**Visit note: cleaning-machine dealer, self-driving floor scrubber**

The dealer leases machines to contract cleaners in supermarkets, schools and clinics. He wants a self-driving base with an upright scrubber dryer that the cleaner can also take out and use by hand. Night staff are scarce, but corners and toilets still need a person. He expects to take 600 sets a year.

What he needs:
- It passes a door with 800 mm clear width and turns round in a 1.2 m aisle.
- It cleans 600 m² an hour on open floor, with 4 litres of clean water aboard.
- The base drives for four hours on a charge.
- One person frees the scrubber in half a minute, without tools and without lifting it.
- The whole set weighs at most 60 kg dry. The scrubber also goes into vans by itself, so its carrying point must take 240 N.
- People lean on anything of that height: allow 200 N on top of the base.
- Floors are level, indoors, and wet with detergent. There are shoppers, shelves and open stairs. IEC 63327 applies.
- His own fitters repair on site. They want to reach the electronics with hand tools while the scrubber stays in place.

What it must take from his stock:
- 228 mm disc brushes with a three-stud bayonet: 28 mm centre hole, 6 mm studs on a 52 mm circle.
- Slide-in lithium packs, 25.2 V and 9 Ah, 160 x 105 x 70 mm, which his depots charge on the bench.

Cost: he will sign if our works cost stays near 5,500 euros a set, tooling included over five years.

Our side: we cut, bend, machine, weld, paint and assemble in house. Regular suppliers do castings, forgings, extrusions, mouldings in plastic and rubber, thermoforming, printing, springs, gears and circuit boards.

**Design reasoning**

**What the round asks for**

One 228 mm brush would need 600/3600/0.228 = 0.73 m/s to clean 600 m² an hour. That is fast among shoppers. Two brushes side by side, 232 mm apart, sweep 460 mm and need 0.36 m/s. I plan for 0.42 m/s, which gives 696 m² an hour.

The scrubber weighs 240 N dry and 279 N with its water. The worst drag comes with the brushes standing still: 279 x 0.3 = 84 N. At the 60 kg limit the base adds about 10 N of rolling resistance.

**The scrubber goes inside the base**

The obvious layout tows the scrubber behind a compact robot. The scrubber would then sit 344 mm further back, and its handle would sweep a circle of about 1.58 m. That fails in a 1.2 m aisle.

So the base becomes a horseshoe. The scrubber rolls in from behind until its deck lies between the drive wheels, and its column leans back 29 degrees. The farthest point, the wing screw at the handle, then turns at about 465 mm from the axle's middle, a circle of 0.93 m.

**Wheels without gearboxes**

Only 35 mm lie between each side plate and its tyre. A 100 mm gear motor there would push the tyres' outer faces to 800 mm, the door's full width. I use outrunner motors inside the 140 mm wheels.

Each wheel needs 94/2 x 0.07 = 3.3 N m. The motor gives 5 N m rated and 9 N m peak. At 140 rpm they would reach 1.03 m/s, but the driver caps the speed at 0.6 m/s. Each hub runs on two 6002 bearings.

Direct drive has no holding brake. The driver shorts the windings instead, which is enough only because the floors are level.

**Keeping the nose down**

The full column leans on the base and tries to lift its nose. I estimate 23 N m about the axle, against 25 N m from the base's own weight. That is too close.

Two sprung castors behind the axle press down with 35 N each. At 133 mm they add 70 x 0.133 = 9 N m. Rigid castors would lift the drive wheels off an uneven floor. The price is grip: about 107 N no longer rests on the tyres, as the nose castor presses harder too.

**A dock that leaves the deck on the floor**

Carrying the scrubber would mean lifting it in. Instead, a stainless yoke slides into two acetal guides, and the deck floats under it on two posts, 10 mm up and 8 mm down. Off the base the yoke rests 10 mm lower, so the guides' mouths open by 13 mm to pick it up.

Two sprung hooks drop behind the yoke. A pedal lifts one directly and the other through a Bowden wire. A gate with a pull-out pin holds the column. Its load, about 23/0.444 = 52 N, is there all day. Steel posts therefore take it to the frame, not the plastic collar round it.

**Brushes, water and squeegee**

The discs lean 1.5 degrees toward each other and turn in opposite senses, so the floor pulls the machine forward. If all 279 N stood on the inner edges, each motor would need 140 x 0.3 x 0.114 = 4.8 N m. The gear motors give 4 N m rated and 10 N m peak, so the squeegee has to carry at least 279 - 2 x 117 = 45 N, which must be measured.

A pump feeds one 2 mm nozzle over each brush. The squeegee hangs from a hinged steel bridge, which also carries the scrubber's two packs.

**Column and tanks**

The column tube carries the suction, with the turbine at its foot. Four steel posts round the turbine take the load, so its housing need only guide air. A ball float shuts the air off when the dirty tank is full.

Both tanks are rotation moulded in HDPE. Blow moulding is quicker per piece, but its tools cost more, and 600 tanks of each kind a year don't repay them.

**Working the trigger**

Wiring the robot into the scrubber's motor control would add a second way to start the brushes in somebody's hands. A small servo box on the right grip pulls the same trigger as the cleaner does.

Its return spring reaches 54 N mm, and the trigger adds about 5. The servo is rated 60 N mm and peaks at 200. The box needs its own cell and a radio link. If the link fails, the spring lets the trigger go.

**Frame and skins at 600 a year**

The frame is laser-cut S235: an 8 mm chassis plate, 6 mm side plates and a 4 mm shelf. Tabs in slots set the places before welding, which saves a large fixture. A cast frame would need patterns and machining.

The shells are injection moulded in ABS. If a tool costs 60,000 euros, it adds 20 euros a set over 3,000 sets. Thermoformed skins have cheaper tools, but bosses and rebates would be trimmed and glued by hand. The shells draw fore and aft, because waist and scoops would lock in a vertical draw.

Two bent 4 mm posts take the 200 N of somebody leaning on the rear of the deck. Even if one takes it all, its tabs see 200 x 28/64 = 88 MPa, and S235 yields at 235.

**Seeing and stopping**

One lidar sits in a slot round the waist, whose V-shaped back leaves it 270 degrees. Two lidars would see more, but the cost aim rules the second out. Three cameras and three ultrasonic sensors fill in.

Four drop sensors meet the floor 42 mm beyond the bumper. Stairs, bumper contact, stop button and a hung computer all open one hardware chain. It cuts the wheels through two relays in series, and the scrubber through a plug in the dock.

**Packs and leads**

The base uses one stock pack and the scrubber two. Four hours from 227 Wh allow 57 W. Driving takes about 25 W, the computer up to 20, lidar and cameras 10, lights 4 and the stop chain 2.5: together 62 W, before sensors and converter losses.

Wheel leads drop beside the side plates into the hollow axles. Hoses and leads cross the column's joint in slack loops.

**Assembly and service**

The frame is welded and painted first. Then come wheels, castors, guides, boards, lower skin and rear cover. The scrubber is built separately. The upper shell goes on last, over two nose pins and under four screws. For repair it slides forward with its collar and bares fuses, boards and plugs, while scrubber and gate stay put.

**Check against the brief**

Two changes to the base, named below, aren't made yet and hold up its release: a second pack, and a lower speed cap or farther-looking sensors for driving alone.

- Door: met, 725 mm over the side rollers against 800 mm.
- Aisle: met, 0.93 m against 1.2 m.
- 600 m² an hour: to be tested. The lean lifts the discs' outer edges by 6 mm, and 4 mm stay open between the discs, so the full 460 mm depends on bristles that bend. If they don't reach, the discs must lean less and stand staggered.
- 4 litres: to be tested for stability and grip. The clean tank's volume isn't shown and must be taken from the model. The base weighs about 52 x 9.81 - 240 = 270 N. With all castors trailing, the rear ones take 70 N and the nose castor about (25 + 70 x 0.147 - 23)/0.277 = 44 N, which leaves the tyres 156 N. On a dry floor they can pull about 156 x 0.7 = 109 N. But the 94 N of worst drag needs a grip of 94/156 = 0.60, which detergent may not leave them, so they may slip while the brushes stand still. The pull at the yoke also lifts the nose by up to 84 x 0.166 = 14 N m, against 12 in hand. The computer therefore drives the docked set only with its brushes turning, which drains the scrubber's packs sooner.
- Four hours: missed. The loads add up to slightly more than the budget, which leaves at most 227/62 = 3.7 h. The base needs a second stock pack under a hatch of its own; the shelf is full, so its electronics must be laid out afresh.
- Scrubber freed in half a minute: to be tested. It needs pin, gate, pedal and a pull, with no tool and no lift.
- 60 kg: met on an estimate of 52 kg, still to be weighed. The second pack makes it 52 + 1.7 = 54 kg.
- 240 N carrying point: to be tested. The aluminium strap sees about 118 MPa (240 x 100/4 over 51 mm³). A jerk may double the load, but a hand spreads it over some 85 mm: 480 x (100 - 42.5)/4 over 51 mm³ is 135 MPa, and the strap yields at about 190. The bridge's stop, 22 mm from its hinge, may see 240 x 212/22 = 2.3 kN, and 4.6 kN in the jerk. A single M5 screw would then see 4626/14.2 = 326 MPa in shear, where A2-70 yields at about 260. So each cheek has a stop screw, which halves that to 163 MPa if both bear alike.
- 200 N on top: to be tested on the rear castors and the shell. On the collar's rear tips it adds 200 x 0.138 = 28 N m to the column's 23, more than the 34 that hold the nose down, so the nose lifts until the castors' arms meet their stops. There the base stands, even with the castors' wheels swung forward to 119 mm: they take (28 + 23 - 25)/0.119 = 218 N of the 270 + 200 = 470 N, and the tyres keep the rest. It rocks, but doesn't fall over. On the gate's rear edge, 255 mm back, the castors would take (51 + 23 - 25)/0.119 = 412 N, and more as the base tilts. Whether base and gate bear that must be worked out; if not, the castors must stand further back or the gate be thicker.
- IEC 63327 and stairs: to be tested with the scrubber docked, missed by the base alone on a wet floor. Above 0.6 m/s the robot would rely on its cameras to see floor, so the wheel driver caps it at 0.6 m/s, and trips between jobs take longer. The cap goes lower if tests on a wet floor show that it can't stop short of a stair; below 0.36 m/s it would miss the 600 m² an hour. The base must be tested alone too, as its tyres then carry only 270 - 70 - 35.3/0.277 = 73 N. To stop from 0.6 m/s in the 97 mm between a sensed edge and the nose castor takes 27.5 x 0.36/0.194 = 51 N, a grip of 0.7 before any delay. A wet floor won't give that, so alone it needs a lower cap or sensors that look further ahead.
- On-site repair: met for the base, where four screws bare the boards; to be tested for the controller between the scrubber's packs.
- Stock brushes and packs: the brief's sizes match, the rest isn't settled. The drawn brush also needs a water gutter and two-way keyholes, the pack a groove and blade sockets. The dealer must say whether his have them.
- Cost: not costed; the parts must be priced before release. Laser-cut frame, rotation-moulded tanks, a single lidar and one pack type serve it.

Weak spots still open: the scrubber's packs last only 18/29 = 0.6 h at full load, so they are swapped during the round. The servo holds 59 of its rated 60 N mm, so it needs a stronger type. After a bump or at a stair, somebody must pull the robot back. I have to ask the dealer whether his night staff can do the swapping and the pulling.

design.py (build123d, millimetres) builds the pieces and their assembly, and ends with product, the parts list, where each made piece names the folder of its shop programs. Its other words: bodies: what moves as one, the first standing still; joins: how the copies of a body hold; joints: a tree, each at 0 in the pose drawn; flexible: thin and springy; stops: copies that meet at the end of a range; couples: gears, screws, belts and cables; followers: pushed along until they touch; rolls: how it runs on the floor; springs: their two ends; cables: drawn only; order: each copy with the way it comes from, and how far; show: about six seconds of the product at work; along: threaded on before the wire is fixed; yearly: how many are made in a year; spec: the ratings, loads, sizes and flows of such a product; drives: what moves each axis; tools: tool points with their payload. Part 1 of 6:

FILE: design.py
"""A driven base with a docked twin-disc scrubber dryer. x is the robot's left, y its rear; the origin lies under the drive axle."""
import math
from bisect import bisect
from functools import cache
from itertools import accumulate

from build123d import *


CUT = Mode.SUBTRACT
STAND = (Align.CENTER, Align.CENTER, Align.MIN)
SIDES = (1, -1)  # left, right
HERE, FLIP = Location(), Rot(180, 0, 0)


def sin(a):
    return math.sin(math.radians(a))


def cos(a):
    return math.cos(math.radians(a))


def tan(a):
    return math.tan(math.radians(a))


def facing(origin, normal, x=None):
    """A place whose z looks along normal."""
    return Plane(origin, x_dir=x, z_dir=normal).location


def across(x):
    """The sketch plane (y, z) at x."""
    return Plane.YZ.offset(x)


def upright(y):
    """The sketch plane (x, z) at y; it looks forward."""
    return Plane.XZ.offset(-y)


def level(z):
    return Plane.XY.offset(z)


# ---------------------------------------------------------------- sizes: the base's skin
WIDTH, LENGTH = 725, 516
WALL, DRAFT = 3, 0.6  # the three large shells are drawn fore and aft, so the deck rises and the flanks widen to the rear
INSIDE_R = WALL / 2  # inside corners between the walls of a moulding
SHUT_OFF = 4  # degrees that the sides of a moulding's notches lean, where the mould's steel shuts on steel
FLANK_LEAN = 2  # the flanks' draft in plan; inside they lean one degree more, which the moulds need to shut on
BEND_R = 1.25  # inside radius of bent sheet, in thicknesses
SEAM_Y, BACK_Y, CORNER_ROUND = 33, 43, ((0, 0), (0.4, 0.6), (0.75, 2.6), (1, 6))  # the rear corners: share of the cover's depth, inset
FOOT_Y, BODY_Y = 8, 18  # centres of the bumper's arc and of the body's arcs
SKIRT_R, BUMPER_T, BUMPER_Z, BUMPER_HALF, BUMPER_END = 354, 10, (40, 74), 72, 8  # BUMPER_HALF: degrees from the nose; BUMPER_END: radius of its corners
SCOOP_AT, SCOOP_HALF = 31, 30  # degrees from the nose
# z, radius, centre, scoop's depth, scoop's rise
SKIRT_ROWS = [(5, SKIRT_R, FOOT_Y, 0, 0), (76, SKIRT_R, FOOT_Y, 0, 0), (96, 345, FOOT_Y, 0, 0), (166, 306, BODY_Y, 27, 10), (214, 319, BODY_Y, 34, 0)]
SHELL_ROWS = [(238, 320, 35), (285, 326, 37), (325, 328, 37), (342, 328, 34), (356, 326, 25), (369, 324, 10), (381, 319, 1), (404, 304, 0)]  # z, radius, scoop's depth
SKIRT_LOW, LEDGE_Z, SLOT_Z, DECK_Z = 35, 208, 243, 399  # at the rear seam
WAIST = [(310, SEAM_Y), (33, -243)]  # the slot's back wall, a V that leaves the lidar 270 degrees
ARCH_R, ARCH_LEAN = 75, 3.5  # the arch's top rises to the rear
POCKET_X, POCKET_Y, POCKET_Z = 283, -66, (80, 121)
BAY, LINER_Z = [(150, BACK_Y), (128, -25), (92, -95), (0, -126)], (252, DECK_Z - WALL - 0.3)
STRIP_HALF, STRIP_IN, STRIP_OUT = 57, (301, 396), (321, 378)  # degrees; radius and height of its two edges
WINDOW, SCOOP_WINDOW, NOSE_WINDOW = (68, 14), (300, 355, -40), ((0, -310, 134), 35)  # radius, z, degrees up; place, degrees up
SONAR, SONAR_Z, SONAR_AT, SONAR_PITCH, SONAR_D = (32, 17), 333, 59, 15, 12
HATCH, HATCH_AT, HATCH_TURN, HATCH_LAP = (186, 96), (-191, -93), -66, 4
REBATE_R = 0.5  # in the corner of the rebates for hatch and lid
LID, LID_AT, LID_TURN = (88, 48), (163, -91), 49  # over the computer's service sockets
STOP_AT, BUTTON_AT = (-118, -195), (-266, -2)
REAR_POST_X, DECK_SCREW = 253, (32, 21)
DECK_SCREWS = [(s * REAR_POST_X + k * DECK_SCREW[0], DECK_SCREW[1]) for s in SIDES for k in SIDES]
NOSE_BOSS, WAIST_SCREW = (62, -266, 268), (22, 218)  # NOSE_BOSS: the shell slides onto two pins
NOSE_HOLE, NOSE_SLOT = 5, 4  # the left pin enters a hole, the right one a slot that is so much longer
SHELL_HOLE, SHELL_WASHER = 7.5, (4.3, 12, 1.6)  # shell and cover float by 1.75 each way on their M4 screws, under large washers
RAIL_SCREWS, RAIL_SCREW_Z = (-56, -28, 0, 28, 56), 63  # degrees; behind the bumper
COVER_SCREWS = [(s * REAR_POST_X, z) for s in SIDES for z in (280, 370)]
COLLAR_H, COLLAR_TIP_H, COLLAR_TIP_L, COLLAR_HEEL = 110, 27, 10, -23
COLLAR_SIDE = [(168, 138), (141, -23), (30, -252)]
COLLAR_NOSE, COLLAR_GAP, COLLAR_GAP_Y = -274, 109, (-59, 65)
COLLAR_POSTS = [(0, -222), (62, -140), (-62, -140)]
GATE_AT, GATE_SCREW_Y, GATE_ARC_Y, GATE_R, GATE_EYE, GATE_T, GATE_FOOT_T = (137, 122), 92, 119.5, (116, 136), 11, 4, 4
GATE_POST_X, GATE_POST_NECK, GATE_POST_SCREW = 114, (-38, 12), (129, (-26, 28))  # steel posts take the gate's load down to the shelf
GATE_SHIM, COLLAR_PLAY = (16, 5), (2, 1)  # each foot stands on a shim, in a slot of the collar's tip: its width and thickness; the play to each side, and up and down
GATE_PAD = (4, 3, 36)  # the edge trim on the gate: its back, its lips, half its arc

# ---------------------------------------------------------------- sizes: wheels
WHEEL_D, TYRE_W, WHEEL_X = 140, 44, 291  # WHEEL_X: the tyre's inner face
AXLE_Z = WHEEL_D / 2
HUB_D, HUB_SCREW_R, HUB_SCREWS, HUB_FLANGE, HUB_CONE, HUB_RING = 118, 54, 6, 4, ((46, 52), (27, 62.4)), (22, 0.6)  # HUB_RING: radius and height of the step on the cover's face
EDGE_BREAK = 0.3  # on the hub cover's turned edges, and round the chassis plate and the shelf
ROTOR, STATOR_D, MAGNETS_Z = (100, 88), 87, (16, 40)
HUB_BEARING, HUB_BEARING_Z, HUB_SEAL = (15, 32, 9), (5, 47), (24, 4)  # 6002 bearings and a 15 x 24 x 4 lip seal
AXLE_END, AXLE_SEAT, AXLE_FLAT, AXLE_FLAT_L, AXLE_BORE = -27, 20, 6, 26, (8, 52)
LEAD_PORT, WAVE_GAP = (7, 28, 45), 1  # the axle's slanted port: diameter, z on the stator's seat, degrees; the wave washer's room
PORT_SPOT = (10, 4)  # the spot face that the port's drill starts on: diameter and depth
BLOCK, BLOCK_X, BLOCK_HOLES = (24, 52), 276, (6, 17)
TAIL_T, TAIL_END = 12, LENGTH + FOOT_Y - SKIRT_R - BUMPER_T
ROLLER_D, ROLLER_W, ROLLER_Y, ROLLER_Z = 76, 24, -107, 90
ROLLER_X, ROLLER_POST_D, ROLLER_POST_Z = (WIDTH - ROLLER_D) / 2, 13, 76.5
SMALL_ROLLER, SPACER = (48, 16), (9, 12)
CASTOR_Y, CASTOR_D, CASTOR_TRAIL, CASTOR_H = -292, 50, 15, 68
TAIL_CASTOR_AT, TAIL_CASTOR_D, TAIL_CASTOR_TRAIL, TAIL_CASTOR_HOLES = (295, 133), 45, 14, 38
# The full column leans on the gate with up to 23 N m about the axle. The base's weight answers with 25, and the two sprung tail castors, which press on the floor with 35 N each, with 9 more
TAIL_ARM_AT, TAIL_ARM_LIFT = (12, 32), 22  # the sprung arm's pivot, and its swing in degrees: the wheel gives 10, and the tyres keep their grip until the nose has climbed 23

# ---------------------------------------------------------------- sizes: frame, dock and electronics
CHASSIS_Z, SHELF_Z, PLATE_T, SIDE_T = (46, 54), (246, 250), 4, 6
# The frame is plugged together before it is welded, so that its laser-cut slots set the places of dock and shells
SIDE_TABS, SIDE_HEAD_TAB, REAR_TABS, LUG_TAB, TAB_PLAY = ((-84, 24), (8, 20)), (13, 16), ((-30, 12), (30, 12)), 12, 0.2  # a tab's middle and length
FRAME_R, FRAME_X, FRAME_FRONT = SKIRT_R - WALL - 0.1, 250, -195
RAIL_H, RAIL_HALF = 16, 64
POST, POST_Y = (40, 20, 3), -218
YOKE_Z, YOKE_X = 166, 244
GUIDE, GUIDE_Y, GUIDE_HOLES, GUIDE_PLAY = (18, 76, 48), -86, (21, 17), (1.2, 0.3)  # play to each side, and up and down
GUIDE_RAMP = (33, 13)  # length and rise of the mouth: it picks the yoke up from the foot of its float, with 3 to spare
HOOK_AT, HOOK_X, HOOK_T, HOOK_STOP_R, HOOK_SPRING_Y, HOOK_TOP = (10, 186), 245, 6, 36, -25, 10
WIRE_Y, PEDAL_LIFT, WIRE_D, SHEATH_D, NIPPLE = (-13, 19), 9, 1.5, 4, (6, 2)  # the Bowden wire's levers on the hook and on the pedal; NIPPLE: its hole and height
HOOK_LIFT = PEDAL_LIFT * WIRE_Y[1] / -WIRE_Y[0]  # a tooth clears the yoke at 7 degrees
HOOK_SPRING = dict(wire=1.2, outer=13, active_coils=10, free_length=59, fitted_length=SHELF_Z[0] - HOOK_AT[1] - HOOK_TOP)
PEDAL, PEDAL_Y, PEDAL_Z = (60, 44, 5), 64, 18
LATCH_SENSOR_AT = (-34, 167)  # it sees the left tooth's tip only when it is down
YOKE_SENSOR_AT, YOKE_SENSOR_IN = (-11.5, -30), 21  # it looks up through the right guide's jaw, and sees the yoke's front corner only when it is home
LIDAR_Y, LIDAR_D, LIDAR_LOW, LIDAR_EARS = -272, 50, 215, 33
CAMERA, CAMERA_BACK, CAMERA_HOLES = (76, 20, 20), 27, 22
DROP_AT, DROP_R, DROP_Z, DROP_DIP = (20, -20, 56, -56), 306, 58, 30  # degrees from the nose; they look out under the skirt and meet the floor 42 beyond the bumper
DROP_BLOCK, DROP_SLOT = (18, 20), (292, 341)
BATTERY, BATTERY_GROOVE = (160, 105, 70), 41
BLADE, BLADE_PITCH, BLADE_Y, CONTACT_H = (1.2, 8, 10), 12, -14, 12  # plus, thermistor and minus; off centre, so that a pack goes in one way round only
BOX_UNIT, BOX_UNIT_AT, BOX_UNIT_HOLES, STACK_H = (80, 120), (196, -75), (35, 52), 40
BOARD, BOARD_Y, BOARD_HOLES, BOARD_LIFT, BOARD_T = (140, 96), -190, (65, 43), 8, 1.6
POWER_PLUGS = dict(battery=(-34, 29), driver=(38, 26), computer=(40, 7), signals=(64, -14), stop=(-42, 8), button=(-42, -6), light=(-30, -43), bumper=(64, 14), dock=(-64, 14),
                   drop0=(64, 28), drop1=(-64, 28), drop2=(55, 28), drop3=(-55, 28))
DOCK_CONTACT_Z, DOCK_CONTACT_Y, DOCK_CONTACT, YOKE_FRONT = 170, -188, (32, 14), -178  # the stop loop's plug on the front post meets its socket on the yoke
LEAD_HOLES, GROMMET, SMALL_GROMMET = [(s * x, y) for s in SIDES for x, y in ((269, 16), (84, -165))], 16, 8

# ---------------------------------------------------------------- sizes: the scrubber's deck, hidden by the base
BRUSH_D, BRUSH_X, BRUSH_Y, BRUSH_TILT, BRUSH_H = 228, 116, -60, 1.5, 38
BED_Z, HOOD_R, HOOD_Z, NOZZLE_Y = (57, 62), 124, (32, 65), -86
HOOD_HOLE = 5  # wide, for the moulding's scatter between its four M4 screws
FEED_BAR, FEED_BORE, FEED_INLET_D, NOZZLE_X, NOZZLE_D, NOZZLE_Z = (168, 9), 4, 10, 76, 2, 43  # a bar under the deck shares the water between two nozzles
GUTTER, GUTTER_HOLES = (40, 56, 6), (6, 8)  # the groove in a brush's back that they pour into: radii and depth; number and diameter of its holes to the bristles
MOTOR_D, MOTOR_Z, MOTOR_FLANGE, MOTOR_SCREW_R, SHAFT_D, WEDGE_BORE = 84, (65, 153), (108, 6), 48, 12, 76
FAN_D, FAN_POST_R, MOTOR_TOP, COVER_OUTLET = 56, 36, MOTOR_Z[1] + 14, (20, 18)  # the fan draws through the cover's top and blows down the motor to eight outlets
BRUSH_HUB, BRUSH_SCREW_R, KEY = (70, 6, 28, 24), 26, (4, 1.8)  # KEY: width and depth of the hub's keyway, DIN 6885
BRUSH_PILOT, BRUSH_STUD, END_WASHER, BAYONET = (28, 6), (6, 12), (6.4, 17, 3), 30  # a brush goes onto three studs and is turned by BAYONET degrees until it clicks
WEB, WEB_Z, WEB_PITCH, CHEEK_X, CHEEK_R, FOOT_CHEEK_R, PIN_D, BUSH_D = 40, (-64, 84), 60, 20.5, 20, 31, 10, 12
TILT, SWAY = (0, 55), 35
BUFFER_D, BUFFER_BORE, BUFFER_ARM, SWAY_STOP_D, SWAY_STOP_R = 20, 11.6, 56, 8, 17  # the web's tail meets a rubber buffer at each end of the tilt
SWAY_STOP_SEAT = SWAY_STOP_D - 0.02  # nothing but this press fit keeps the m6 pin in the web
LOCK_D, LOCK_THREAD, LOCK_PITCH, LOCK_STROKE, LOCK_BODY, SWAY_LOCK_R = 8, 12, 1.5, 8, 16, 21  # index plungers that hold the column upright, or folded for wheeling
FLOAT_AT, FLOAT, FLOAT_D, FLOAT_THREAD = (198, -95), (-8, 10), 12, 15
FLOAT_BEARING, FLOAT_BALL, FLOAT_HOLES = (56, 26, 6.5, 13), 20, 43  # self-aligning, so that the deck rolls and pitches with the floor: length, width, flange, height
CARRY_AT, CARRY_X = (-196, 103), 96  # the transport wheels reach the floor when the deck is tipped 57 degrees forward
CARRY_TUBE = (9, 16)  # the axle's rod, tightened to 20 N m, clamps three spacers and both cheeks into one beam
BRIDGE_AT, BRIDGE_Y, BRIDGE_TOP, BRIDGE_X, BRIDGE_SWING, BRIDGE_STOP_R, SHEET_T = (30, 79), (-4, 208), 100, 25, (-2, 5), 22, 3
SQUEEGEE_AT, SQUEEGEE_SWING, SQUEEGEE_Y, SQUEEGEE_R, SQUEEGEE_Z, SQUEEGEE_X = (130, 79), (-4, 4), -310, (406, 438), (24, 43, 46), 236  # load and drag press through the blade's middle
PARK_AT, CORE = (196, 68), (205, 12, 2)  # CORE: half length, lower edge and wall of the channel that holds the lips apart
TRAY_X, TRAY_Y, TRAY_H, PACK_AT = 164, (13.5, 250), 21, (107.5, 97)
TRAY_HOOK, TRAY_HOOK_X, TONGUE, TONGUE_X = (22, 2.4, 15), (80, 128), (24, 2.5), (115, 174)  # TRAY_HOOK: length, reach into the pack's groove, height; TONGUE: width, barb
HANDLE_SLOT, HANDLE_Y, CARRY_T, CARRY_STRAP = (100, 28), TRAY_Y[1] - 27, 6, 14  # a plate on the tray's floor leads the carrying handle's load into the bridge

# ---------------------------------------------------------------- sizes: the scrubber's column (y to its rear, z along it from the lower pivot)
LEAN, PIVOT_Y, PIVOT_Z = 29, -110, 150
TUBE_D, TUBE_WALL, TUBE_Z = 42, 1.5, (192, 1003)
TANK_WALL, TANK_FOOT, CHANNEL_R, FRONT_TANK_EDGES, REAR_TANK_EDGES = 3.5, 195, 27, (10, 9), (10, 12)
# z, half width, front, back, (fullness behind, in front), widest line
FRONT_TANK = [(TANK_FOOT, 84, -94, 21, (5, 2.8), -6), (300, 99, -113, 21, (5, 2.8), -6), (410, 101, -117, 21, (5, 2.8), -6), (520, 98, -113, 26, (5, 2.8), 0), (605, 94, -105, 42, (5, 2.8), 12),
              (675, 88, -98, 50, (5, 2.8), 18), (730, 81, -93, 34, (5, 2.8), 2), (770, 73, -90, 0, (4, 2.8), -30), (792, 65, -88, -22, (4, 3), -50), (813, 54, -84, -31, (3, 3), -57)]
PANEL_FLOOR = [(240, 86, -97, 20, 2.4, -6), (330, 94, -108, 20, 2.4, -6), (430, 95, -110, 20, 2.4, -6), (560, 91, -103, 20, 2.4, -6), (690, 82, -91, 20, 2.4, -6), (745, 77, -82, 20, 2.4, -6), (800, 70, -66, 20, 2.4, -6)]
PANEL = [(0, 275), (19, 292), (32, 350), (46, 445), (54, 557), (54, 658), (48, 730), (33, 762), (0, 773)]  # half width, z
REAR_TANK = [(TANK_FOOT, 78, 24, 96, (2.2, 5), 42), (300, 92, 24, 112, (2.2, 5), 42), (410, 93, 24, 119, (2.2, 5), 44), (520, 87, 30, 118, (2.1, 5), 52), (580, 77, 42, 116, (2, 4), 64),
             (615, 66, 48, 114, (2, 3), 72), (646, 48, 55, 108, (2, 2.6), 78)]
HEAD_WALL = 2.5
HEAD = [(884, 33, -28, 30, 2.3, 0), (905, 39, -31, 35, 2.3, 0), (965, 48, -36, 48, 2.4, 0), (1022, 57, -43, 60, 2.5, 0)]
HEAD_RING, HEAD_CAP_H, DIAL_Y, CAP_SCREW_X = 3, 13, 34, 13
SHIELD = [(33, 1030), (24, 950, 60), (10, 921, 9)]
BAR_Z, BAR_D, BAR_BORE, GRIP_BORE, GRIP_D, GRIP_X, GRIP_END = 986, 22, 16, 21.5, 30, (54, 65, 149), 11
GRIP_GAP = 0.6  # between the grip and its end, for the stub of the end's gate
TRIGGER_AT, TRIGGER_L, TRIGGER_LIFT, TRIGGER_SPRING_X, TRIGGER_HOLE = (60, -22), 57, 5, 14, 2.95
TRIGGER_SPRING = dict(wire=0.5, outer=5, active_coils=6, free_length=17, fitted_length=12)
FOOT_Z, FOOT_D, FOOT_SCREW_R, FOOT_HOLES = (92, 97), 122, 53, (13, 35)
TURBINE_R, TURBINE_TOP, FLANGE_D = 46, 186, 88
COLUMN_POST, COLUMN_POST_R = (7, 10), 54  # four steel posts round the turbine carry the column
FLANGE_BAR, CRADLE_SCREW_AT = (40, -78, 84), (33, 70)  # the bar under the tanks: width, front, rear
TURBINE_SEAL, TURBINE_GAP = (26, 36, 4), 2.7  # a foam ring, squeezed by a third
# A bypass turbine: a baffle round its fan case parts the housing. The wet air leaves above it; the motor draws its own air through the foot plate and blows it out below it
FAN_CASE, BAFFLE, COOLING_INLET, PORT_HOLE = (70, 148), (8, 3), 30, 16  # FAN_CASE: diameter, lower edge; BAFFLE: width, gap for the signal lead
EXHAUST_PORTS, COOLING_PORTS = (165, (130, 160, 200, 230)), (134, (-35, 35))  # z, and degrees from straight ahead
CRADLE = [(TUBE_Z[0], 90, -99, 101, 3, 3.3, 12), (302, 106, -119, 117, 3, 3.3, 12)]
HEAD_LEAD, HEAD_LEAD_TOP = (25, 10), (18, 16)  # the signal lead runs up beside the tube
SOCKET_L, HOSE_IN, CLEAN_HOSE_D = 30, 12, 8
RISER_AT, RISER_D, RISER_Z, OUTLET_AT, PORT_Z = (59, -28), 22, (176, 720), (-44, 54), 735
PORT_D, PORT_SEAL, VENT_Y, VENT_D = 20, (36, 5), 90, 6  # PORT_SEAL: diameter and free thickness
ELBOW_Y, ELBOW_D, ELBOW_BORE, SEAT_Z, BALL_D, TIP_BALL_D, CAGE, CAGE_LIP = -56, 23, 18, 670, 21, 22, (25, 68), (6, 8)  # the float shut-off, under the neck; CAGE: diameter, depth under the seat
STUB_D, STUB_Y, STUB_BORE, SADDLE_D = 40, (-73, -16), 16, 49  # the socket that it plugs into; SADDLE_D: its hollow end, round the tube
STUB_STEPS = ((31, 14), (28, -8), (26, -21))  # its cross bore: diameter, and lower end above the air way. The lower O-ring passes that way untouched
FLOAT_SEAL_Z, FLOAT_SEAL_T, FLOAT_SEAL_GROOVE = (11, -11.5), 2.5, (2, 3.2)  # two O-rings, squeezed by a fifth; their grooves' depth under the bore, and width
TANK_TONGUE, TANK_TONGUE_Y, TANK_PEG, TANK_PEG_Y = (24, 8), (28.3, 80), 8, 38  # the clean tank's tongue drops over a peg on the tube, and a finger clicks over it
TANK_CATCH, TANK_FINGER, TANK_CATCH_SCREW_Z = (18, 25, 589), (3, 24, 1.5), (596, 611)  # TANK_CATCH: width, face, lower end; TANK_FINGER: thickness, length, barb
FOOT_RIB = (44, 78.5, 30, 10)  # a rib on each side of the cradle centres the clean tank's foot: y, x at the floor, height, degrees
TICK, FRONT_TICK_Z, REAR_TICKS = (12, 1.6, 0.6), 575, ((42, 462), (52, 545), (62, 591))  # the level marks: length, width, depth; y, z
RISER_MOUTH_D, RISER_MOUTHS, RISER_AIM, RISER_PLUG = 14, (13, 31), 30, 4  # two mouths under its top; degrees to the left of straight ahead
HOLDER, HOLDER_Y, HOLDER_Z, SLEEVE_Z = (88, 64), 59, (750, 856), (788, 816)
LADDER_X, LADDER_PITCH, HOLDER_RIB_X, HOLDER_LUGS = 32, 9, 37, (22, 62, 80)  # HOLDER_LUGS: their edges, down from the rim
NECK_D, NECK_BORE, CAP_H, KEEPER_T = 40, 32, 18, 3
BOX_X, BOX_Z, BOX_Y = (-193, -62, -43), (896, 1023), (-28, 19)  # x: outer side, inner side at the top and at the bottom
BOX_WALL, BOX_CROWN, BOX_RIBS = 2.2, 7, (-127, -145)
RIB_ROOT_R = 0.6  # at the roots of the box's ribs and of the step on its front
PEG, CATCH_X, CATCH_DEPTH = (20, 26), -178, 3  # the box slides over a peg on the bar's end, and its wing screw enters the peg
SWITCH, SWITCH_Z = (10, 9), 941
LAMP_X, LAMP_Z, LAMP_PITCH, BOX_EDGE = (-166, -122), 1012, 2.54, 3  # the link lamp and the cell lamp, and their legs' pitch; the radius of the box's edges
BOX_SCREWS = [(-184, 905), (-184, 1014), (-54, 905), (-72, 1014)]  # x, z
SERVO, SERVO_AT, CAM_D, CAM_Z, CAM_THROW = (26, 12, 23), (-120, 947.5), 30, (8, 14), 2.5
CAM_SPRING = dict(wire=0.8, radius=9, coils=6, pitch=1, legs=(14, 10), start=1.1, preload=150)  # 30 to 54 N mm: it turns an unpowered servo back to its end stop
CELL, CELL_AT, CELL_PLAY, CELL_PAD = (21.7, 74), (-99, 913), (0.7, 4), (14, 8.5)  # a protected 21700 in its sleeve; the seat takes the largest that is sold
HANDLE_BOARD, HANDLE_BOARD_AT, HANDLE_BOARD_HOLES = (36, 40), (-82, -17, 924), (14, 16)
HANDLE_PLUGS = dict(cell=(-12, 15), servo=(-12, 6), socket=(-12, -3), switch=(-4, -15), lamps=(5, 16.6))

DECK = Location((0, SEAM_Y, DECK_Z), (DRAFT, 0, 0)) * Location((0, -SEAM_Y, 0))
COLUMN = Location((0, PIVOT_Y, PIVOT_Z), (-LEAN, 0, 0))


def around(radius, angle, z, centre=BODY_Y):
    """The point at an angle from the nose, positive to the left."""
    return Vector(radius * sin(angle), centre - radius * cos(angle), z)


def looking(point, angle, rise=0):
    """A place that looks outward at that angle from the nose, x level."""
    return facing(point, (sin(angle) * cos(rise), -cos(angle) * cos(rise), sin(rise)), (cos(angle), sin(angle), 0))


WINDOWS = [looking(around(SCOOP_WINDOW[0], s * SCOOP_AT, SCOOP_WINDOW[1]), s * SCOOP_AT, SCOOP_WINDOW[2]) for s in SIDES] + [looking(NOSE_WINDOW[0], 0, NOSE_WINDOW[1]) * Rot(0, 0, 90)]
SONARS = [looking(around(SHELL_ROWS[2][1] + (-0.1 if a else 0.1), a, SONAR_Z), a) for a in (SONAR_AT, 0, -SONAR_AT)]
HATCH_PLACE = DECK * Location((*HATCH_AT, 0), HATCH_TURN)
LID_PLACE = DECK * Location((*LID_AT, 0), LID_TURN)


# ---------------------------------------------------------------- sketch and loft helpers
def outline(corners):
    """A face from corners (x, y) or (x, y, radius)."""
    edges, ends = [], []
    for before, corner, after in zip([corners[-1], *corners], corners, [*corners[1:], corners[0]]):
        here, radius = Vector(corner[:2]), corner[2] if len(corner) > 2 else 0
        a, b = (Vector(before[:2]) - here).normalized(), (Vector(after[:2]) - here).normalized()
        half = a.get_angle(b) / 2
        ends.append([here + way * radius / tan(half) for way in (a, b)] if radius else [here, here])
        edges.append(radius and Edge.make_three_point_arc(ends[-1][0], here + (a + b).normalized() * (radius / sin(half) - radius), ends[-1][1]))
    lines = [Edge.make_line(a[1], b[0]) if (a[1] - b[0]).length > 1e-6 else 0 for a, b in zip(ends, [*ends[1:], ends[0]])]
    face = Face(Wire([e for pair in zip(edges, lines) for e in pair if e]))
    return face if face.normal_at().Z > 0 else -face


def both_sides(half):
    """Corners of a shape that is symmetric about x = 0, from those of its left half."""
    return [*half, *((-c[0], *c[1:]) for c in reversed(half) if c[0])]


def oblong(length, width, radius=0):
    return outline(both_sides([(length / 2, -width / 2, radius), (length / 2, width / 2, radius)]))


def slot(length, width):
    return oblong(length, width, width / 2)


def disc(d):
    return Face(Wire.make_circle(d / 2))


def prism(face, plane, amount):
    return Solid.extrude(plane * face, plane.z_dir * amount)


def tapered(shape, plane, amount, angle):
    """A drafted prism; shape(inset) gives its outline."""
    return Solid.make_loft([(plane * shape(0)).outer_wire(), (plane.offset(amount) * shape(abs(amount) * tan(angle))).outer_wire()], ruled=True)


def round_end(solid, end, radius, axis=Axis.Z):
    """The solid with the edges of its first (0) or last (-1) face along the axis rounded."""
    return solid.fillet(radius, solid.faces().sort_by(axis)[end].edges())


def peg(place, d, z0, z1, angle=0):
    """A cylinder along a place's z; with an angle it narrows from z0 to z1."""
    plane = Plane(place * Location((0, 0, z0), (180 * (z1 < z0), 0, 0)))
    return Solid.make_cone(d / 2, d / 2 - abs(z1 - z0) * tan(angle), abs(z1 - z0), plane) if angle else Solid.make_cylinder(d / 2, abs(z1 - z0), plane)


def bore(places, d, z0, z1, angle=0):
    """Holes in the part that is being built."""
    add([peg(place, d, z0, z1, angle) for place in places], mode=CUT)


def lathe(profile, arc=360):
    """The solid of revolution about z of corners (radius, z)."""
    return Solid.revolve(Plane.XZ * outline(profile), arc, Axis.Z)


def bow(profile, half, centre):
    """A section (radius, z) swept round the nose, half degrees to each side."""
    return lathe(profile, 2 * half).moved(Location((0, centre, 0), -90 - half))


def strip(path, t, radius):
    """The section of a bent sheet along its middle line."""
    points = [Vector(p) for p in path]
    ways = [(b - a).normalized() for a, b in zip(points, points[1:])]
    normals, sides = [Vector(-w.Y, w.X) for w in ways], []
    for side in SIDES:
        bends = [(*tuple(p + (m + n) * (side * t / 2 / (1 + m.dot(n))))[:2], radius + t * (side * m.cross(n).Z < 0)) for p, m, n in zip(points[1:], normals, normals[1:])]
        sides.append([tuple(points[0] + normals[0] * side * t / 2)[:2], *bends, tuple(points[-1] + normals[-1] * side * t / 2)[:2]])
    return outline(sides[0] + sides[1][::-1])


def bent(sheet, start, end):
    """A strip of sheet (plane of its section, middle line, thickness), with the brake's inside radius."""
    plane, path, t = sheet
    return prism(strip(path, t, BEND_R * t), plane.offset(start), end - start)


def arc_slot(radius, start, end, width):
    with BuildSketch() as arc:
        SlotArc(Edge.make_circle(radius, start_angle=start, end_angle=end), width)
    return arc.sketch


def stop_slot(radius, start, end, d=8.5):
    """The arc in which a pin, or an M5 screw's head, runs from one angle to the other."""
    play = math.degrees(0.2 / radius)
    return arc_slot(radius, start + play, end - play, d + 0.4)


def ring_of(count, radius, z=0, start=0):
    return [Pos(radius * cos(start + 360 * k / count), radius * sin(start + 360 * k / count), z) for k in range(count)]


def four(x, y, z=0):
    return [Pos(i * x, j * y, z) for i in SIDES for j in SIDES]


def within(frames, places):
    return [frame * place for frame in frames for place in places]


def sink(d, depth):
    """The clearance hole of a countersunk screw, ISO 10642."""
    return lathe([(0, 1), (1.12 * d, 1), (1.12 * d, 0), (0.56 * d, -0.56 * d), (0.56 * d, -depth), (0, -depth)])


def eased(rows, steps, count):
    """Rows at even steps, on curves through the given ones that never overshoot them."""
    rates = [[(v - u) / h for u, v in zip(a, b)] for a, b, h in zip(rows, rows[1:], steps)]
    slopes = [rates[0], *([2 * p * q / (p + q) if p * q > 0 else 0 for p, q in zip(a, b)] for a, b in zip(rates, rates[1:])), rates[-1]]
    out = []
    for i in range(count):
        s, k = i * sum(steps) / (count - 1), 0
        while k < len(steps) - 1 and s > steps[k]:
            s, k = s - steps[k], k + 1
        t, h = s / steps[k], steps[k]
        out.append([(1 + 2 * t) * (1 - t) ** 2 * a + t * (1 - t) ** 2 * h * p + t * t * (3 - 2 * t) * b + t * t * (t - 1) * h * q for a, b, p, q in zip(rows[k], rows[k + 1], slopes[k], slopes[k + 1])])
    return out


def half_oval(points, ways):
    """A spline through evenly spaced points, with given directions at its ends."""
    step = sum((b - a).length for a, b in zip(points, points[1:])) / (len(points) - 1)
    return Edge.make_spline(points, [way.normalized() * step for way in ways], parameters=list(range(len(points))), scale=False)


def section(z, half, front, back, n_back, n_front, mid, slope):
    """The two halves of a full oval at height z, widest at y = mid; both lean in from there by slope, the draft."""
    edges = []
    for deep, power in ((back - mid, n_back), (front - mid, n_front)):
        lean = min(slope * abs(deep), 0.6 * half)
        turns = [k * 0.45 for k in range(401)]
        rise = [abs(sin(t)) ** (2 / power) if 0 < k < 400 else 0 for k, t in enumerate(turns)]
        fine = [Vector((half - lean * r) * math.copysign(abs(cos(t)) ** (2 / power), cos(t)), mid + deep * r, z) for t, r in zip(turns, rise)]
        run = [0, *accumulate((b - a).length for a, b in zip(fine, fine[1:]))]
        spots = [(bisect(run, s := run[-1] * k / 12) - 1, s) for k in range(1, 12)]
        points = [fine[0], *(fine[i] + (fine[i + 1] - fine[i]) * ((s - run[i]) / (run[i + 1] - run[i])) for i, s in spots), fine[-1]]
        edges.append(half_oval(points, [Vector(-lean, way * deep, 0) for way in (1, -1)]))
    return edges


def laid(rows, ends=(0, 0)):
    """The rows of a column body at even steps. ends: the edge radius of each closed end; 0 leaves it open."""
    rows = [(*r[:4], *(r[4] if isinstance(r[4], tuple) else (r[4], r[4])), r[5]) for r in rows]
    for way, r in zip(SIDES, ends):
        first, second, *rest = rows[::way]
        along = lambda z: [u + (v - u) * (z - first[0]) / (second[0] - first[0]) for u, v in zip(first, second)]
        tip = [(z, half - edge, front + edge, back - edge, *more) for a in (10, 25, 45, 65, 90) for edge in [r * (1 - sin(a))] for z, half, front, back, *more in [along(first[0] + way * r * (cos(10) - cos(a)))]]
        rows = [*(tip if r else [first]), second, *rest][::way]
    steps = [math.hypot(b[0] - a[0], max(abs(v - u) for u, v in zip(a[1:4], b[1:4]))) ** 0.5 for a, b in zip(rows, rows[1:])]
    return eased(rows, steps, 3 * len(rows) - 2)


def lining(sections, wall, ends):
    """The sections a wall's thickness inside these, square to the surface. An open end runs on a little."""
    last, count, halves = len(sections) - 1, 16, []
    for side, edges in zip(SIDES, zip(*sections)):
        grid = [[edge.geom_adaptor().Value(12 * k / count) for k in range(count + 1)] for edge in edges]
        grid = [[Vector(p) for p in row] for row in grid]
        halves.append([])
        for i, (edge, row) in enumerate(zip(edges, grid)):
            ways = [Vector(0, side), *(Vector(edge.geom_adaptor().DN(12 * k / count, 1)) for k in range(1, count)), Vector(0, -side)]
            points = [p + (b - a).cross(way).normalized() * side * wall for p, way, a, b in zip(row, ways, grid[max(i - 1, 0)], grid[min(i + 1, last)])]
            if i in (0, last):
                z = row[0].Z + (wall if ends[i > 0] else -1) * SIDES[i > 0]
                points = [Vector(p.X, p.Y, z) for p in points]
            halves[-1].append(half_oval(points, [edge % 0, edge % 1]))
    return zip(*halves)


def body(rows, wall=0.0, ends=(0, 0)):
    """A smooth solid along z through rows (z, half width, front, back, fullness, widest line), or the room inside its wall."""
    sections = [section(*row, tan(2)) for row in laid(rows, ends)]
    return Solid.make_loft([Wire(edges) for edges in (lining(sections, wall, ends) if wall else sections)])


def scoop(angle):
    """How much of a scoop's depth is reached at an angle from the nose."""
    off = abs(abs(angle) - SCOOP_AT) / SCOOP_HALF
    return cos(90 * off) ** 2 if off < 1 else 0


def flank(radius, centre, y, lean=FLANK_LEAN):
    """Half the base's width behind its widest arc, where it runs on straight with some degrees of draft."""
    return radius * cos(lean) + (y - centre + radius * sin(lean)) * tan(lean)


def plan(z, radius, centre, depth, rise=0, lean=FLANK_LEAN):
    """The base's outline at one height."""
    angles = [(90 - lean) * k / 22 for k in range(-22, 23)]
    front = [around(radius - depth * scoop(a), a, z + rise * scoop(a), centre) for a in angles]
    ways = [Vector(cos(a), sin(a)) * math.radians(angles[1] - angles[0]) * radius for a in (angles[0], angles[-1])]
    rear = [Vector(s * flank(radius, centre, 2 * BACK_Y, lean), 2 * BACK_Y, z) for s in SIDES]
    corners = [front[-1], *rear, front[0]]
    return Wire([Edge.make_spline(front, ways, parameters=list(range(len(front))), scale=False), *(Edge.make_line(a, b) for a, b in zip(corners, corners[1:]))])


def wedge(low, high, rear=SEAM_Y, half=500, front=-500, draft=DRAFT):
    """What lies ahead of rear between two heights, with draft toward the nose."""
    fall = lambda y: (SEAM_Y - y) * tan(draft)
    return prism(outline([(rear, low + fall(rear)), (rear, high - fall(rear)), (front, high - fall(front)), (front, low + fall(front))]), across(-half), 2 * half)


# ---------------------------------------------------------------- the base's skin
def waist(inset):
    """The V behind the lidar, in plan."""
    (x0, y0), (x1, y1) = WAIST
    slope = (x0 - x1) / (y0 - y1)
    x = lambda y: x1 + (y - y1) * slope - inset * math.hypot(1, slope)
    return outline(both_sides([(x(y0 + 1), y0 + 1), (x(y1 + inset), y1 + inset, 8 - inset)]))


def roller_pocket(side, grow):
    def shape(inset):
        x, low, high = POCKET_X - grow + inset, POCKET_Z[0] - grow + inset, POCKET_Z[1] + grow - inset
        return outline([(side * x, low, 2 + grow), (side * 400, low), (side * 400, high), (side * x, high, 12 + grow)])
    return tapered(shape, upright(POCKET_Y + grow), 200, -DRAFT)


def girth(edges, low, high):
    """The edges that run round the base ahead of its seam, between two heights."""
    return [edge for edge in edges for box in [edge.bounding_box()] if low < box.min.Z and box.max.Z < high and box.min.Y < SEAM_Y]


@cache
def skirt_form(wall):
    """The skirt as a solid, or what lies a wall's thickness inside it."""
    slants = [math.hypot(1, (b[1] - b[2] - a[1] + a[2]) / (b[0] - a[0])) for a, b in zip(SKIRT_ROWS, SKIRT_ROWS[1:])]
    insets = [1, 1, slants[2], slants[2], slants[3]]
    rows = [plan(z - wall * (k == 0), r - wall * inset, *more) for k, ((z, r, *more), inset) in enumerate(zip(SKIRT_ROWS, insets))]
    with BuildPart() as form:
        add(Solid.make_loft(rows, ruled=True))
        add(wedge(0, LEDGE_Z - wall, SEAM_Y + 1), mode=Mode.INTERSECT)
        if wall == WALL:
            fillet(girth(form.edges(), LEDGE_Z - 12, LEDGE_Z), INSIDE_R)  # under the ledge
        add(prism(waist(wall), level(LEDGE_Z - 12), 80))
        if not wall:
            fillet(girth(form.edges(Select.NEW), LEDGE_Z - 12, SLOT_Z), INSIDE_R)  # the foot of the V
            fillet(girth(form.edges(), SKIRT_ROWS[3][0] - 1, LEDGE_Z - 12), INSIDE_R)  # the crease
        add([roller_pocket(side, wall) for side in SIDES], mode=CUT)
        if wall == WALL:
            fillet([edge for edge in form.edges(Select.NEW) if edge.center().Z > SKIRT_ROWS[2][0] and edge.center().Y < POCKET_Y], INSIDE_R)  # over the rollers' pockets
    return form.part


def window_cut(place):
    """A camera's opening, cut along the draw."""
    return Solid.extrude(Pos(0, -12) * (place * slot(*WINDOW)), (0, 24, 0))


def wheel_arches():
    top = lambda y: (y, AXLE_Z + ARCH_R + (y - SEAM_Y / 2) * tan(ARCH_LEAN))
    return prism(outline([(-ARCH_R, -50), (*top(-ARCH_R), ARCH_R - 4), top(60), (60, -50)]), across(-450), 900)


SKIRT_SCREWS = [looking(around(SKIRT_R, a, RAIL_SCREW_Z, FOOT_Y), a) for a in RAIL_SCREWS]
BUMPER_LEAD = looking(around(SKIRT_R, 14, RAIL_SCREW_Z, FOOT_Y), 14)
WAIST_SCREWS = [facing((s * WAIST_SCREW[0], WAIST[1][1], WAIST_SCREW[1]), (0, -1, 0)) for s in SIDES]
NOSE_BRACKET_Y = POST_Y - POST[1] / 2 - 2  # its front face
ROLLERS = [Pos(s * ROLLER_X, ROLLER_Y, ROLLER_Z) for s in SIDES]


def make_skirt(drilled=True):
    with BuildPart() as skirt:
        add(skirt_form(0))
        add(wedge(SKIRT_LOW, SLOT_Z + 2), mode=Mode.INTERSECT)
        add(skirt_form(WALL), mode=CUT)
        add([wheel_arches(), window_cut(WINDOWS[2])], mode=CUT)
        add([peg(place, 8, -1, WAIST[1][1] - NOSE_BRACKET_Y, 1) for place in WAIST_SCREWS])
        bore(WAIST_SCREWS, 4, 0, WAIST[1][1] - NOSE_BRACKET_Y, -0.6)
        if drilled:
            add([lathe([(0, 1), (4.5, 1), (4.5, 0), (2.25, -2.25), (2.25, -5), (0, -5)]).moved(place) for place in SKIRT_SCREWS], mode=CUT)
            bore([BUMPER_LEAD], 5, 1, -5)
            bore(ROLLERS, SPACER[1] + 1, -15, -8)
    return skirt.part


def shell_rows(wall):
    rows = eased(SHELL_ROWS, [b[0] - a[0] for a, b in zip(SHELL_ROWS, SHELL_ROWS[1:])], 21)
    out = []
    for k, (z, r, depth) in enumerate(rows):
        a, b = rows[max(k - 1, 0)], rows[min(k + 1, len(rows) - 1)]
        plain, scooped = (wall * math.hypot(1, (b[1] - f * b[2] - a[1] + f * a[2]) / (b[0] - a[0])) for f in (0, 1))
        out.append((z, r - plain, BODY_Y, depth + scooped - plain))
    return out

def strip_seat(grow):
    """The bevel on the front rim that takes the light strip."""
    (r0, z0), (r1, z1) = STRIP_IN, STRIP_OUT
    drop = grow * math.hypot(1, (z0 - z1) / (r1 - r0))
    return bow([(2 * r0 - r1, 2 * z0 - z1 - drop), (2 * r1 - r0, 2 * z1 - z0 - drop), (2 * r1 - r0, 2 * z0 - z1)], STRIP_HALF + grow / 5, BODY_Y)


@cache
def shell_form(wall):
    with BuildPart() as form:
        add(Solid.make_loft([plan(*row, lean=FLANK_LEAN + wall / WALL) for row in shell_rows(wall)]))
        add(wedge(0, DECK_Z - wall, SEAM_Y + 1), mode=Mode.INTERSECT)
        if wall == WALL:
            fillet(girth(form.edges(), DECK_Z - 10, DECK_Z), INSIDE_R)  # under the deck
        add(strip_seat(wall), mode=CUT)
        if wall == WALL:
            fillet(form.edges(Select.NEW).filter_by(lambda edge: edge.length > STRIP_IN[0]).sort_by(Axis.Z)[-1], INSIDE_R)  # behind the light strip's seat
    return form.part


def bay(grow):
    """The column's bay, in plan."""
    (x0, y0), (x1, y1), (x2, y2), (_, y3) = BAY
    return outline(both_sides([(x0 + grow + 3, y0 + 10), (x1 + grow * 1.1, y1 - grow * 0.3, 100), (x2 - 17 + grow * 0.6, y3 - grow, 60 + grow)]))


def deck_openings(out=6):
    """The rebates of hatch and lid, and the round holes of the deck; a slide forms them from above."""
    rebates = [round_end(prism(oblong(*size, 8), top.offset(-WALL / 2), out), 0, REBATE_R).fuse(prism(oblong(*(v - 2 * HATCH_LAP for v in size), 4), top.offset(-WALL - 1), WALL))
               for size, top in ((HATCH, Plane(HATCH_PLACE)), (LID, Plane(LID_PLACE)))]
    rounds = [(STOP_AT, 22.3), (BUTTON_AT, 16.2), *((at, SHELL_HOLE) for at in DECK_SCREWS), *((at, 4.5) for at in COLLAR_POSTS)]
    return [*rebates, *(peg(DECK * Pos(at), d, -WALL - 1, out) for at, d in rounds)]


SONAR_HOLES = [place * Pos(s * SONAR_PITCH / 2) for place in SONARS for s in SIDES]
NOSE_SCREWS = [facing((s * NOSE_BOSS[0], *NOSE_BOSS[1:]), (0, 1, 0), (1, 0, 0)) for s in SIDES]
STRIP_LEAD = around(311, 0, 387)


def nose_bosses(d, depth, angle):
    """The round and the oblong boss that take the nose pins, or their holes."""
    return [peg(NOSE_SCREWS[0], d, 0, -depth, angle), tapered(lambda inset: slot(d + NOSE_SLOT - 2 * inset, d - 2 * inset), Plane(NOSE_SCREWS[1]), -depth, angle)]


def make_upper_shell(drilled=True):
    with BuildPart() as shell:
        add(shell_form(0))
        add(wedge(SLOT_Z, DECK_Z + 10), mode=Mode.INTERSECT)
        add(shell_form(WALL), mode=CUT)
        add([boss & shell_form(WALL / 2) for boss in nose_bosses(NOSE_HOLE + 4, 40, -0.6)])
        add([hole & shell_form(WALL) for hole in nose_bosses(NOSE_HOLE, 40, 0.5)], mode=CUT)
        add(nose_bosses(NOSE_HOLE + 2.6, 2.5, 30), mode=CUT)  # lead-in for the pins
        bore([facing(STRIP_LEAD, (0, 1, 0))], 5, -10, 10, 1)
        extrude(level(DECK_Z - 20) * bay(0), amount=30, mode=CUT)
        add(deck_openings() + [window_cut(place) for place in WINDOWS[:2]], mode=CUT)
        if drilled:
            bore(SONAR_HOLES, SONAR_D, 1, -WALL - 2)
    return shell.part


def cover_outline(inset, rounded=0):
    """The rear cover's edge: it follows both shells at the seam, and its flanks draw in behind."""
    lower = [(flank(r, centre, SEAM_Y) - rounded, z) for z, r, centre, *_ in SKIRT_ROWS[2:]]
    upper = [(flank(r, BODY_Y, SEAM_Y) - rounded - inset * (1 + 0.2 * (z > 375)), z) for z, r, *_ in shell_rows(0)[1:-2]]
    low = AXLE_Z + ARCH_R
    corner = lower[1][0] + (lower[0][0] - lower[1][0]) * (lower[1][1] - low) / (lower[1][1] - lower[0][1])
    top = (upper[-1][0] + (upper[-1][0] - upper[-2][0]) * (DECK_Z - inset - upper[-1][1]) / (upper[-1][1] - upper[-2][1]), DECK_Z - inset)
    edges = []
    for s in SIDES:
        side = lambda points: [Vector(s * x, z) for x, z in points]
        foot = side([(0, 228 + inset), (256 + inset, 228 + inset), (256 + inset, low + inset), (corner - 1.8 * inset, low + inset), (lower[1][0] - 1.1 * inset, lower[1][1]), (lower[2][0] - inset, lower[2][1]), upper[0]])
        edges += [*(Edge.make_line(a, b) for a, b in zip(foot, foot[1:])), Edge.make_spline(side([*upper, top])), Edge.make_line(*side([top, (0, top[1])]))]
    return Face(Wire(edges))


COVER_PLACES = [facing((x, BACK_Y, z), (0, 1, 0)) for x, z in COVER_SCREWS]


def cover_form(wall):
    """The cover as a solid, or its room; its rim is two thirds of a wall thick."""
    rim, back = SEAM_Y + 0.3, BACK_Y - wall
    rows = [(rim + (back - rim) * share, 2 * wall / 3 + (back - rim) * share * tan(5), rounded * (1 - wall / 9)) for share, rounded in CORNER_ROUND]
    return Solid.make_loft([(upright(y) * cover_outline(inset, rounded)).outer_wire() for y, inset, rounded in rows], ruled=True)


def make_rear_cover():
    """The base's back wall and the liner of its bay. It stays on the frame: for service, the upper shell slides off."""
    with BuildPart() as cover:
        add(cover_form(0))
        add(round_end(cover_form(WALL), -1, INSIDE_R, Axis.Y), mode=CUT)
        add(prism(bay(WALL), level(200), 220) & wedge(*LINER_Z, BACK_Y - 1))  # the bay's liner
        roots = cover.edges(Select.NEW).filter_by(Axis.Z).sort_by(SortBy.LENGTH)[-2:]
        extrude(level(200) * bay(0), amount=220, mode=CUT)
        bore(COVER_PLACES, SHELL_HOLE, 1, -WALL - 1)
        fillet(roots, 0.4 * WALL)
    return cover.part


def collar_outline(inset):
    tip, heel, cheek = COLLAR_SIDE
    left = [Vector(tip[0] - inset, tip[1] - inset), Vector(heel[0] - inset * 1.03, heel[1]), Vector(cheek[0] - inset * 0.85, cheek[1] + inset * 0.55)]
    right = [Vector(-p.X, p.Y) for p in left]
    return Face(Wire([Edge.make_three_point_arc(*left), Edge.make_three_point_arc(left[2], (0, COLLAR_NOSE + inset), right[2]), Edge.make_three_point_arc(*right[::-1]), Edge.make_line(right[0], left[0])]))


def collar_gap(grow):
    """The opening round the front tank."""
    front, wide = COLLAR_GAP_Y
    return outline(both_sides([(COLLAR_GAP + grow, 200), (COLLAR_GAP + grow, wide - 50 - grow * 0.3, 80 + grow), (59 + grow * 0.5, front - grow, 50 + grow)]))


GATE_SCREWS = [Pos(s * GATE_AT[0], y, COLLAR_H) for s in SIDES for y in (GATE_SCREW_Y, GATE_AT[1])]


def collar_under():
    """What lies under the collar's rim, whose tips rise clear of the deck."""
    tip = (COLLAR_SIDE[0][1] - COLLAR_TIP_L, COLLAR_H - COLLAR_TIP_H)
    return prism(outline([(-400, 0), (COLLAR_HEEL, 0), tip, (300, tip[1]), (300, -100), (-400, -100)]), across(-300), 600)


def tip_mouths():
    """The tips are open to the rear, so that the collar slides off the gate's posts with the upper shell."""
    low, high = COLLAR_H - COLLAR_TIP_H - 1, COLLAR_H - WALL
    mouths = [tapered(lambda inset: Pos(s * (GATE_AT[0] - 10), COLLAR_SIDE[0][1]) * oblong(56 - 2 * inset, 20 - 2 * inset), level(low), high - low, SHUT_OFF) for s in SIDES]
    return [mouth - collar_lip(WALL, SHUT_OFF) for mouth in mouths]


def collar_lip(wall, draft=1):
    return tapered(lambda inset: collar_gap(wall - inset), level(COLLAR_H), -14, draft)


def collar_room():
    with BuildPart() as room:
        add(tapered(lambda inset: collar_outline(WALL + inset), level(-1), COLLAR_H + 1 - WALL, 1))
        add(collar_lip(WALL), mode=CUT)
        fillet(room.edges().group_by(Axis.Z)[-1], INSIDE_R)
    return room.part


def make_collar():
    width = GATE_SHIM[0] + 2 * COLLAR_PLAY[0]
    with BuildPart() as collar:
        add(tapered(collar_outline, level(0), COLLAR_H, 1))
        fillet(collar.edges().group_by(Axis.Z)[-1], 3)
        add(collar_room(), mode=CUT)
        add(tapered(lambda inset: collar_gap(-inset), level(COLLAR_H + 1), -COLLAR_H - 2, 0.6), mode=CUT)
        add([collar_under(), *tip_mouths()], mode=CUT)
        posts = [Pos(*at, COLLAR_H - WALL) for at in COLLAR_POSTS]
        add([peg(place, 9.5, 0, -12, 1) for place in posts])  # insert bosses
        bore(posts, 5, -12, -4)
        bore(posts, 4.6, -4, -0.5, 1)
        add([prism(Pos(s * GATE_AT[0], GATE_SCREW_Y + 40) * oblong(width, 80 + width, 4), level(COLLAR_H), -WALL) for s in SIDES], mode=CUT)
    return collar.part


def strip_ends():
    """What is cut off to slant the light strip's ends."""
    return [prism(outline([(s * 6, 6), (s * 9, -28), (-s * 12, -28), (-s * 9, -17, 10), (0, -2), (s, 6)]), Plane(looking(around(290, s * (STRIP_HALF - 0.4), STRIP_IN[1]), s * (STRIP_HALF - 0.4))), 45) for s in SIDES]


def make_light_strip():
    (r0, z0), (r1, z1) = STRIP_IN, STRIP_OUT
    on_seat = lambda f: (r0 + (r1 - r0) * f, z0 + (z1 - z0) * f)
    lens = [on_seat(0), (r0 + 0.2, z0 + 2), (r1 + 1, z0 + 1, 13), (r1 + 2.5, z1 + 3.2), (r1 + 2.5, z1 + 1), on_seat(1), on_seat(0.94), (r1 - 2.2, z0 - 1.6, 10), on_seat(0.11)]
    with BuildPart() as light:
        add(bow(lens, STRIP_HALF - 0.1, BODY_Y))
        add(strip_ends(), mode=CUT)
    return light.part


def make_hatch(size=HATCH, finger=(22, 10, 11)):
    """finger: the slot that it is lifted by, and its distance from the edge."""
    with BuildPart() as hatch:
        extrude(oblong(size[0] - 1, size[1] - 1, 7.5), amount=-WALL / 2)
        extrude(oblong(*(v - 2 * HATCH_LAP - 1 for v in size), 3.5), amount=-WALL)
        with BuildSketch(level(1)):
            with Locations((0, finger[2] - size[1] / 2)):
                SlotOverall(*finger[:2])
        extrude(amount=-WALL - 2, mode=CUT)
    return hatch.part


def make_service_lid():
    return make_hatch(LID, (12, 3, 1))


def make_bumper():
    low, high = BUMPER_Z
    with BuildPart() as bumper:
        add(bow([(SKIRT_R, low), (SKIRT_R + BUMPER_T, low, 6), (SKIRT_R + BUMPER_T, high, 6), (SKIRT_R, high)], BUMPER_HALF, FOOT_Y))
        corner = outline([(-1, -1), (BUMPER_END, -1), (BUMPER_END, 0), (0, 0, BUMPER_END), (0, BUMPER_END), (-1, BUMPER_END)])
        ends = [looking(around(SKIRT_R - 1, s * BUMPER_HALF, z, FOOT_Y), s * BUMPER_HALF) * Rot(0, 0, turn) for s, turns in ((1, (90, 180)), (-1, (0, 270))) for z, turn in zip(BUMPER_Z, turns)]
        add([prism(corner, Plane(place), BUMPER_T + 2) for place in ends], mode=CUT)
    return bumper.part


# ---------------------------------------------------------------- tanks
def panel_edge(grow):
    left = [Vector(at) for at in PANEL]
    edge, count = Edge.make_spline(left + [Vector(-p.X, p.Y) for p in left[-2:0:-1]], periodic=True), 60
    spots = [k / count - sin(720 * k / count) / 20 for k in range(count)]  # closer together at the tips
    return Face(Wire([Edge.make_spline([edge @ t + (edge % t).cross(Vector(0, 0, grow)) for t in spots], periodic=True, parameters=list(range(count + 1)))]))


def panel(wall):
    """The sunken panel on the front tank, a hand hold at its top."""
    pocket = (tapered(lambda inset: panel_edge(wall - inset - 5), upright(-55), 80, -12) - body(PANEL_FLOOR, wall)).solid()
    return pocket.fillet(wall, [edge for edge in pocket.edges() if edge.is_closed and edge.center().Y > -125]) if wall else pocket


def channel(grow):
    """The front tank's groove for the column tube."""
    r = CHANNEL_R + grow
    return prism(outline(both_sides([(r + 4, 80), (r, -r, r - 1)])), level(100), 800)


DIRTY_NECK, DIRTY_NECK_H = Pos(0, FRONT_TANK[-1][-1], FRONT_TANK[-1][0]), 22
CLEAN_NECK, CLEAN_NECK_H = Location((0, 106, 610), (-70, 0, 0)), 59
AIR_PORT = facing((0, -CHANNEL_R, PORT_Z), (0, 1, 0), (1, 0, 0))
VENT = Pos(0, VENT_Y, REAR_TANK[-1][0])
RISER_HOLE, OUTLET_HOLE = (Pos(*at, TANK_FOOT) * FLIP for at in (RISER_AT, OUTLET_AT))


def hollowed(form, neck):
    """The wall between a tank's outside and its room, open at the top of its neck."""
    mouth, inward = (neck * disc(NECK_BORE)).edge(), -Plane(neck).z_dir * TANK_WALL
    faces = [Face.extrude(mouth, inward)]
    for skin, edge in ((form(0), mouth), (form(TANK_WALL), mouth.translate(inward))):
        *sides, top = skin.faces().sort_by(Axis(neck))
        faces += [*sides, Face(top.outer_wire(), [Wire([edge])])]
    return Solid(Shell(faces))


@cache
def front_tank_form(wall):
    r = NECK_D / 2 - wall
    foot = [(r + wall, -12), (r + wall, -1.4 * wall), (r, -0.4 * wall)] if wall else [(r, -12)]
    with BuildPart() as form:
        add(body(FRONT_TANK, wall, FRONT_TANK_EDGES))
        add(panel(0.95 * wall), mode=CUT)
        fillet(form.edges().sort_by(SortBy.LENGTH)[-1], max(TANK_WALL - wall, 1))  # the panel's rim
        add(channel(wall), mode=CUT)
        add(lathe([(0, -12), *foot, (r, DIRTY_NECK_H - wall), (0, DIRTY_NECK_H - wall)]).moved(DIRTY_NECK))
    return form.part
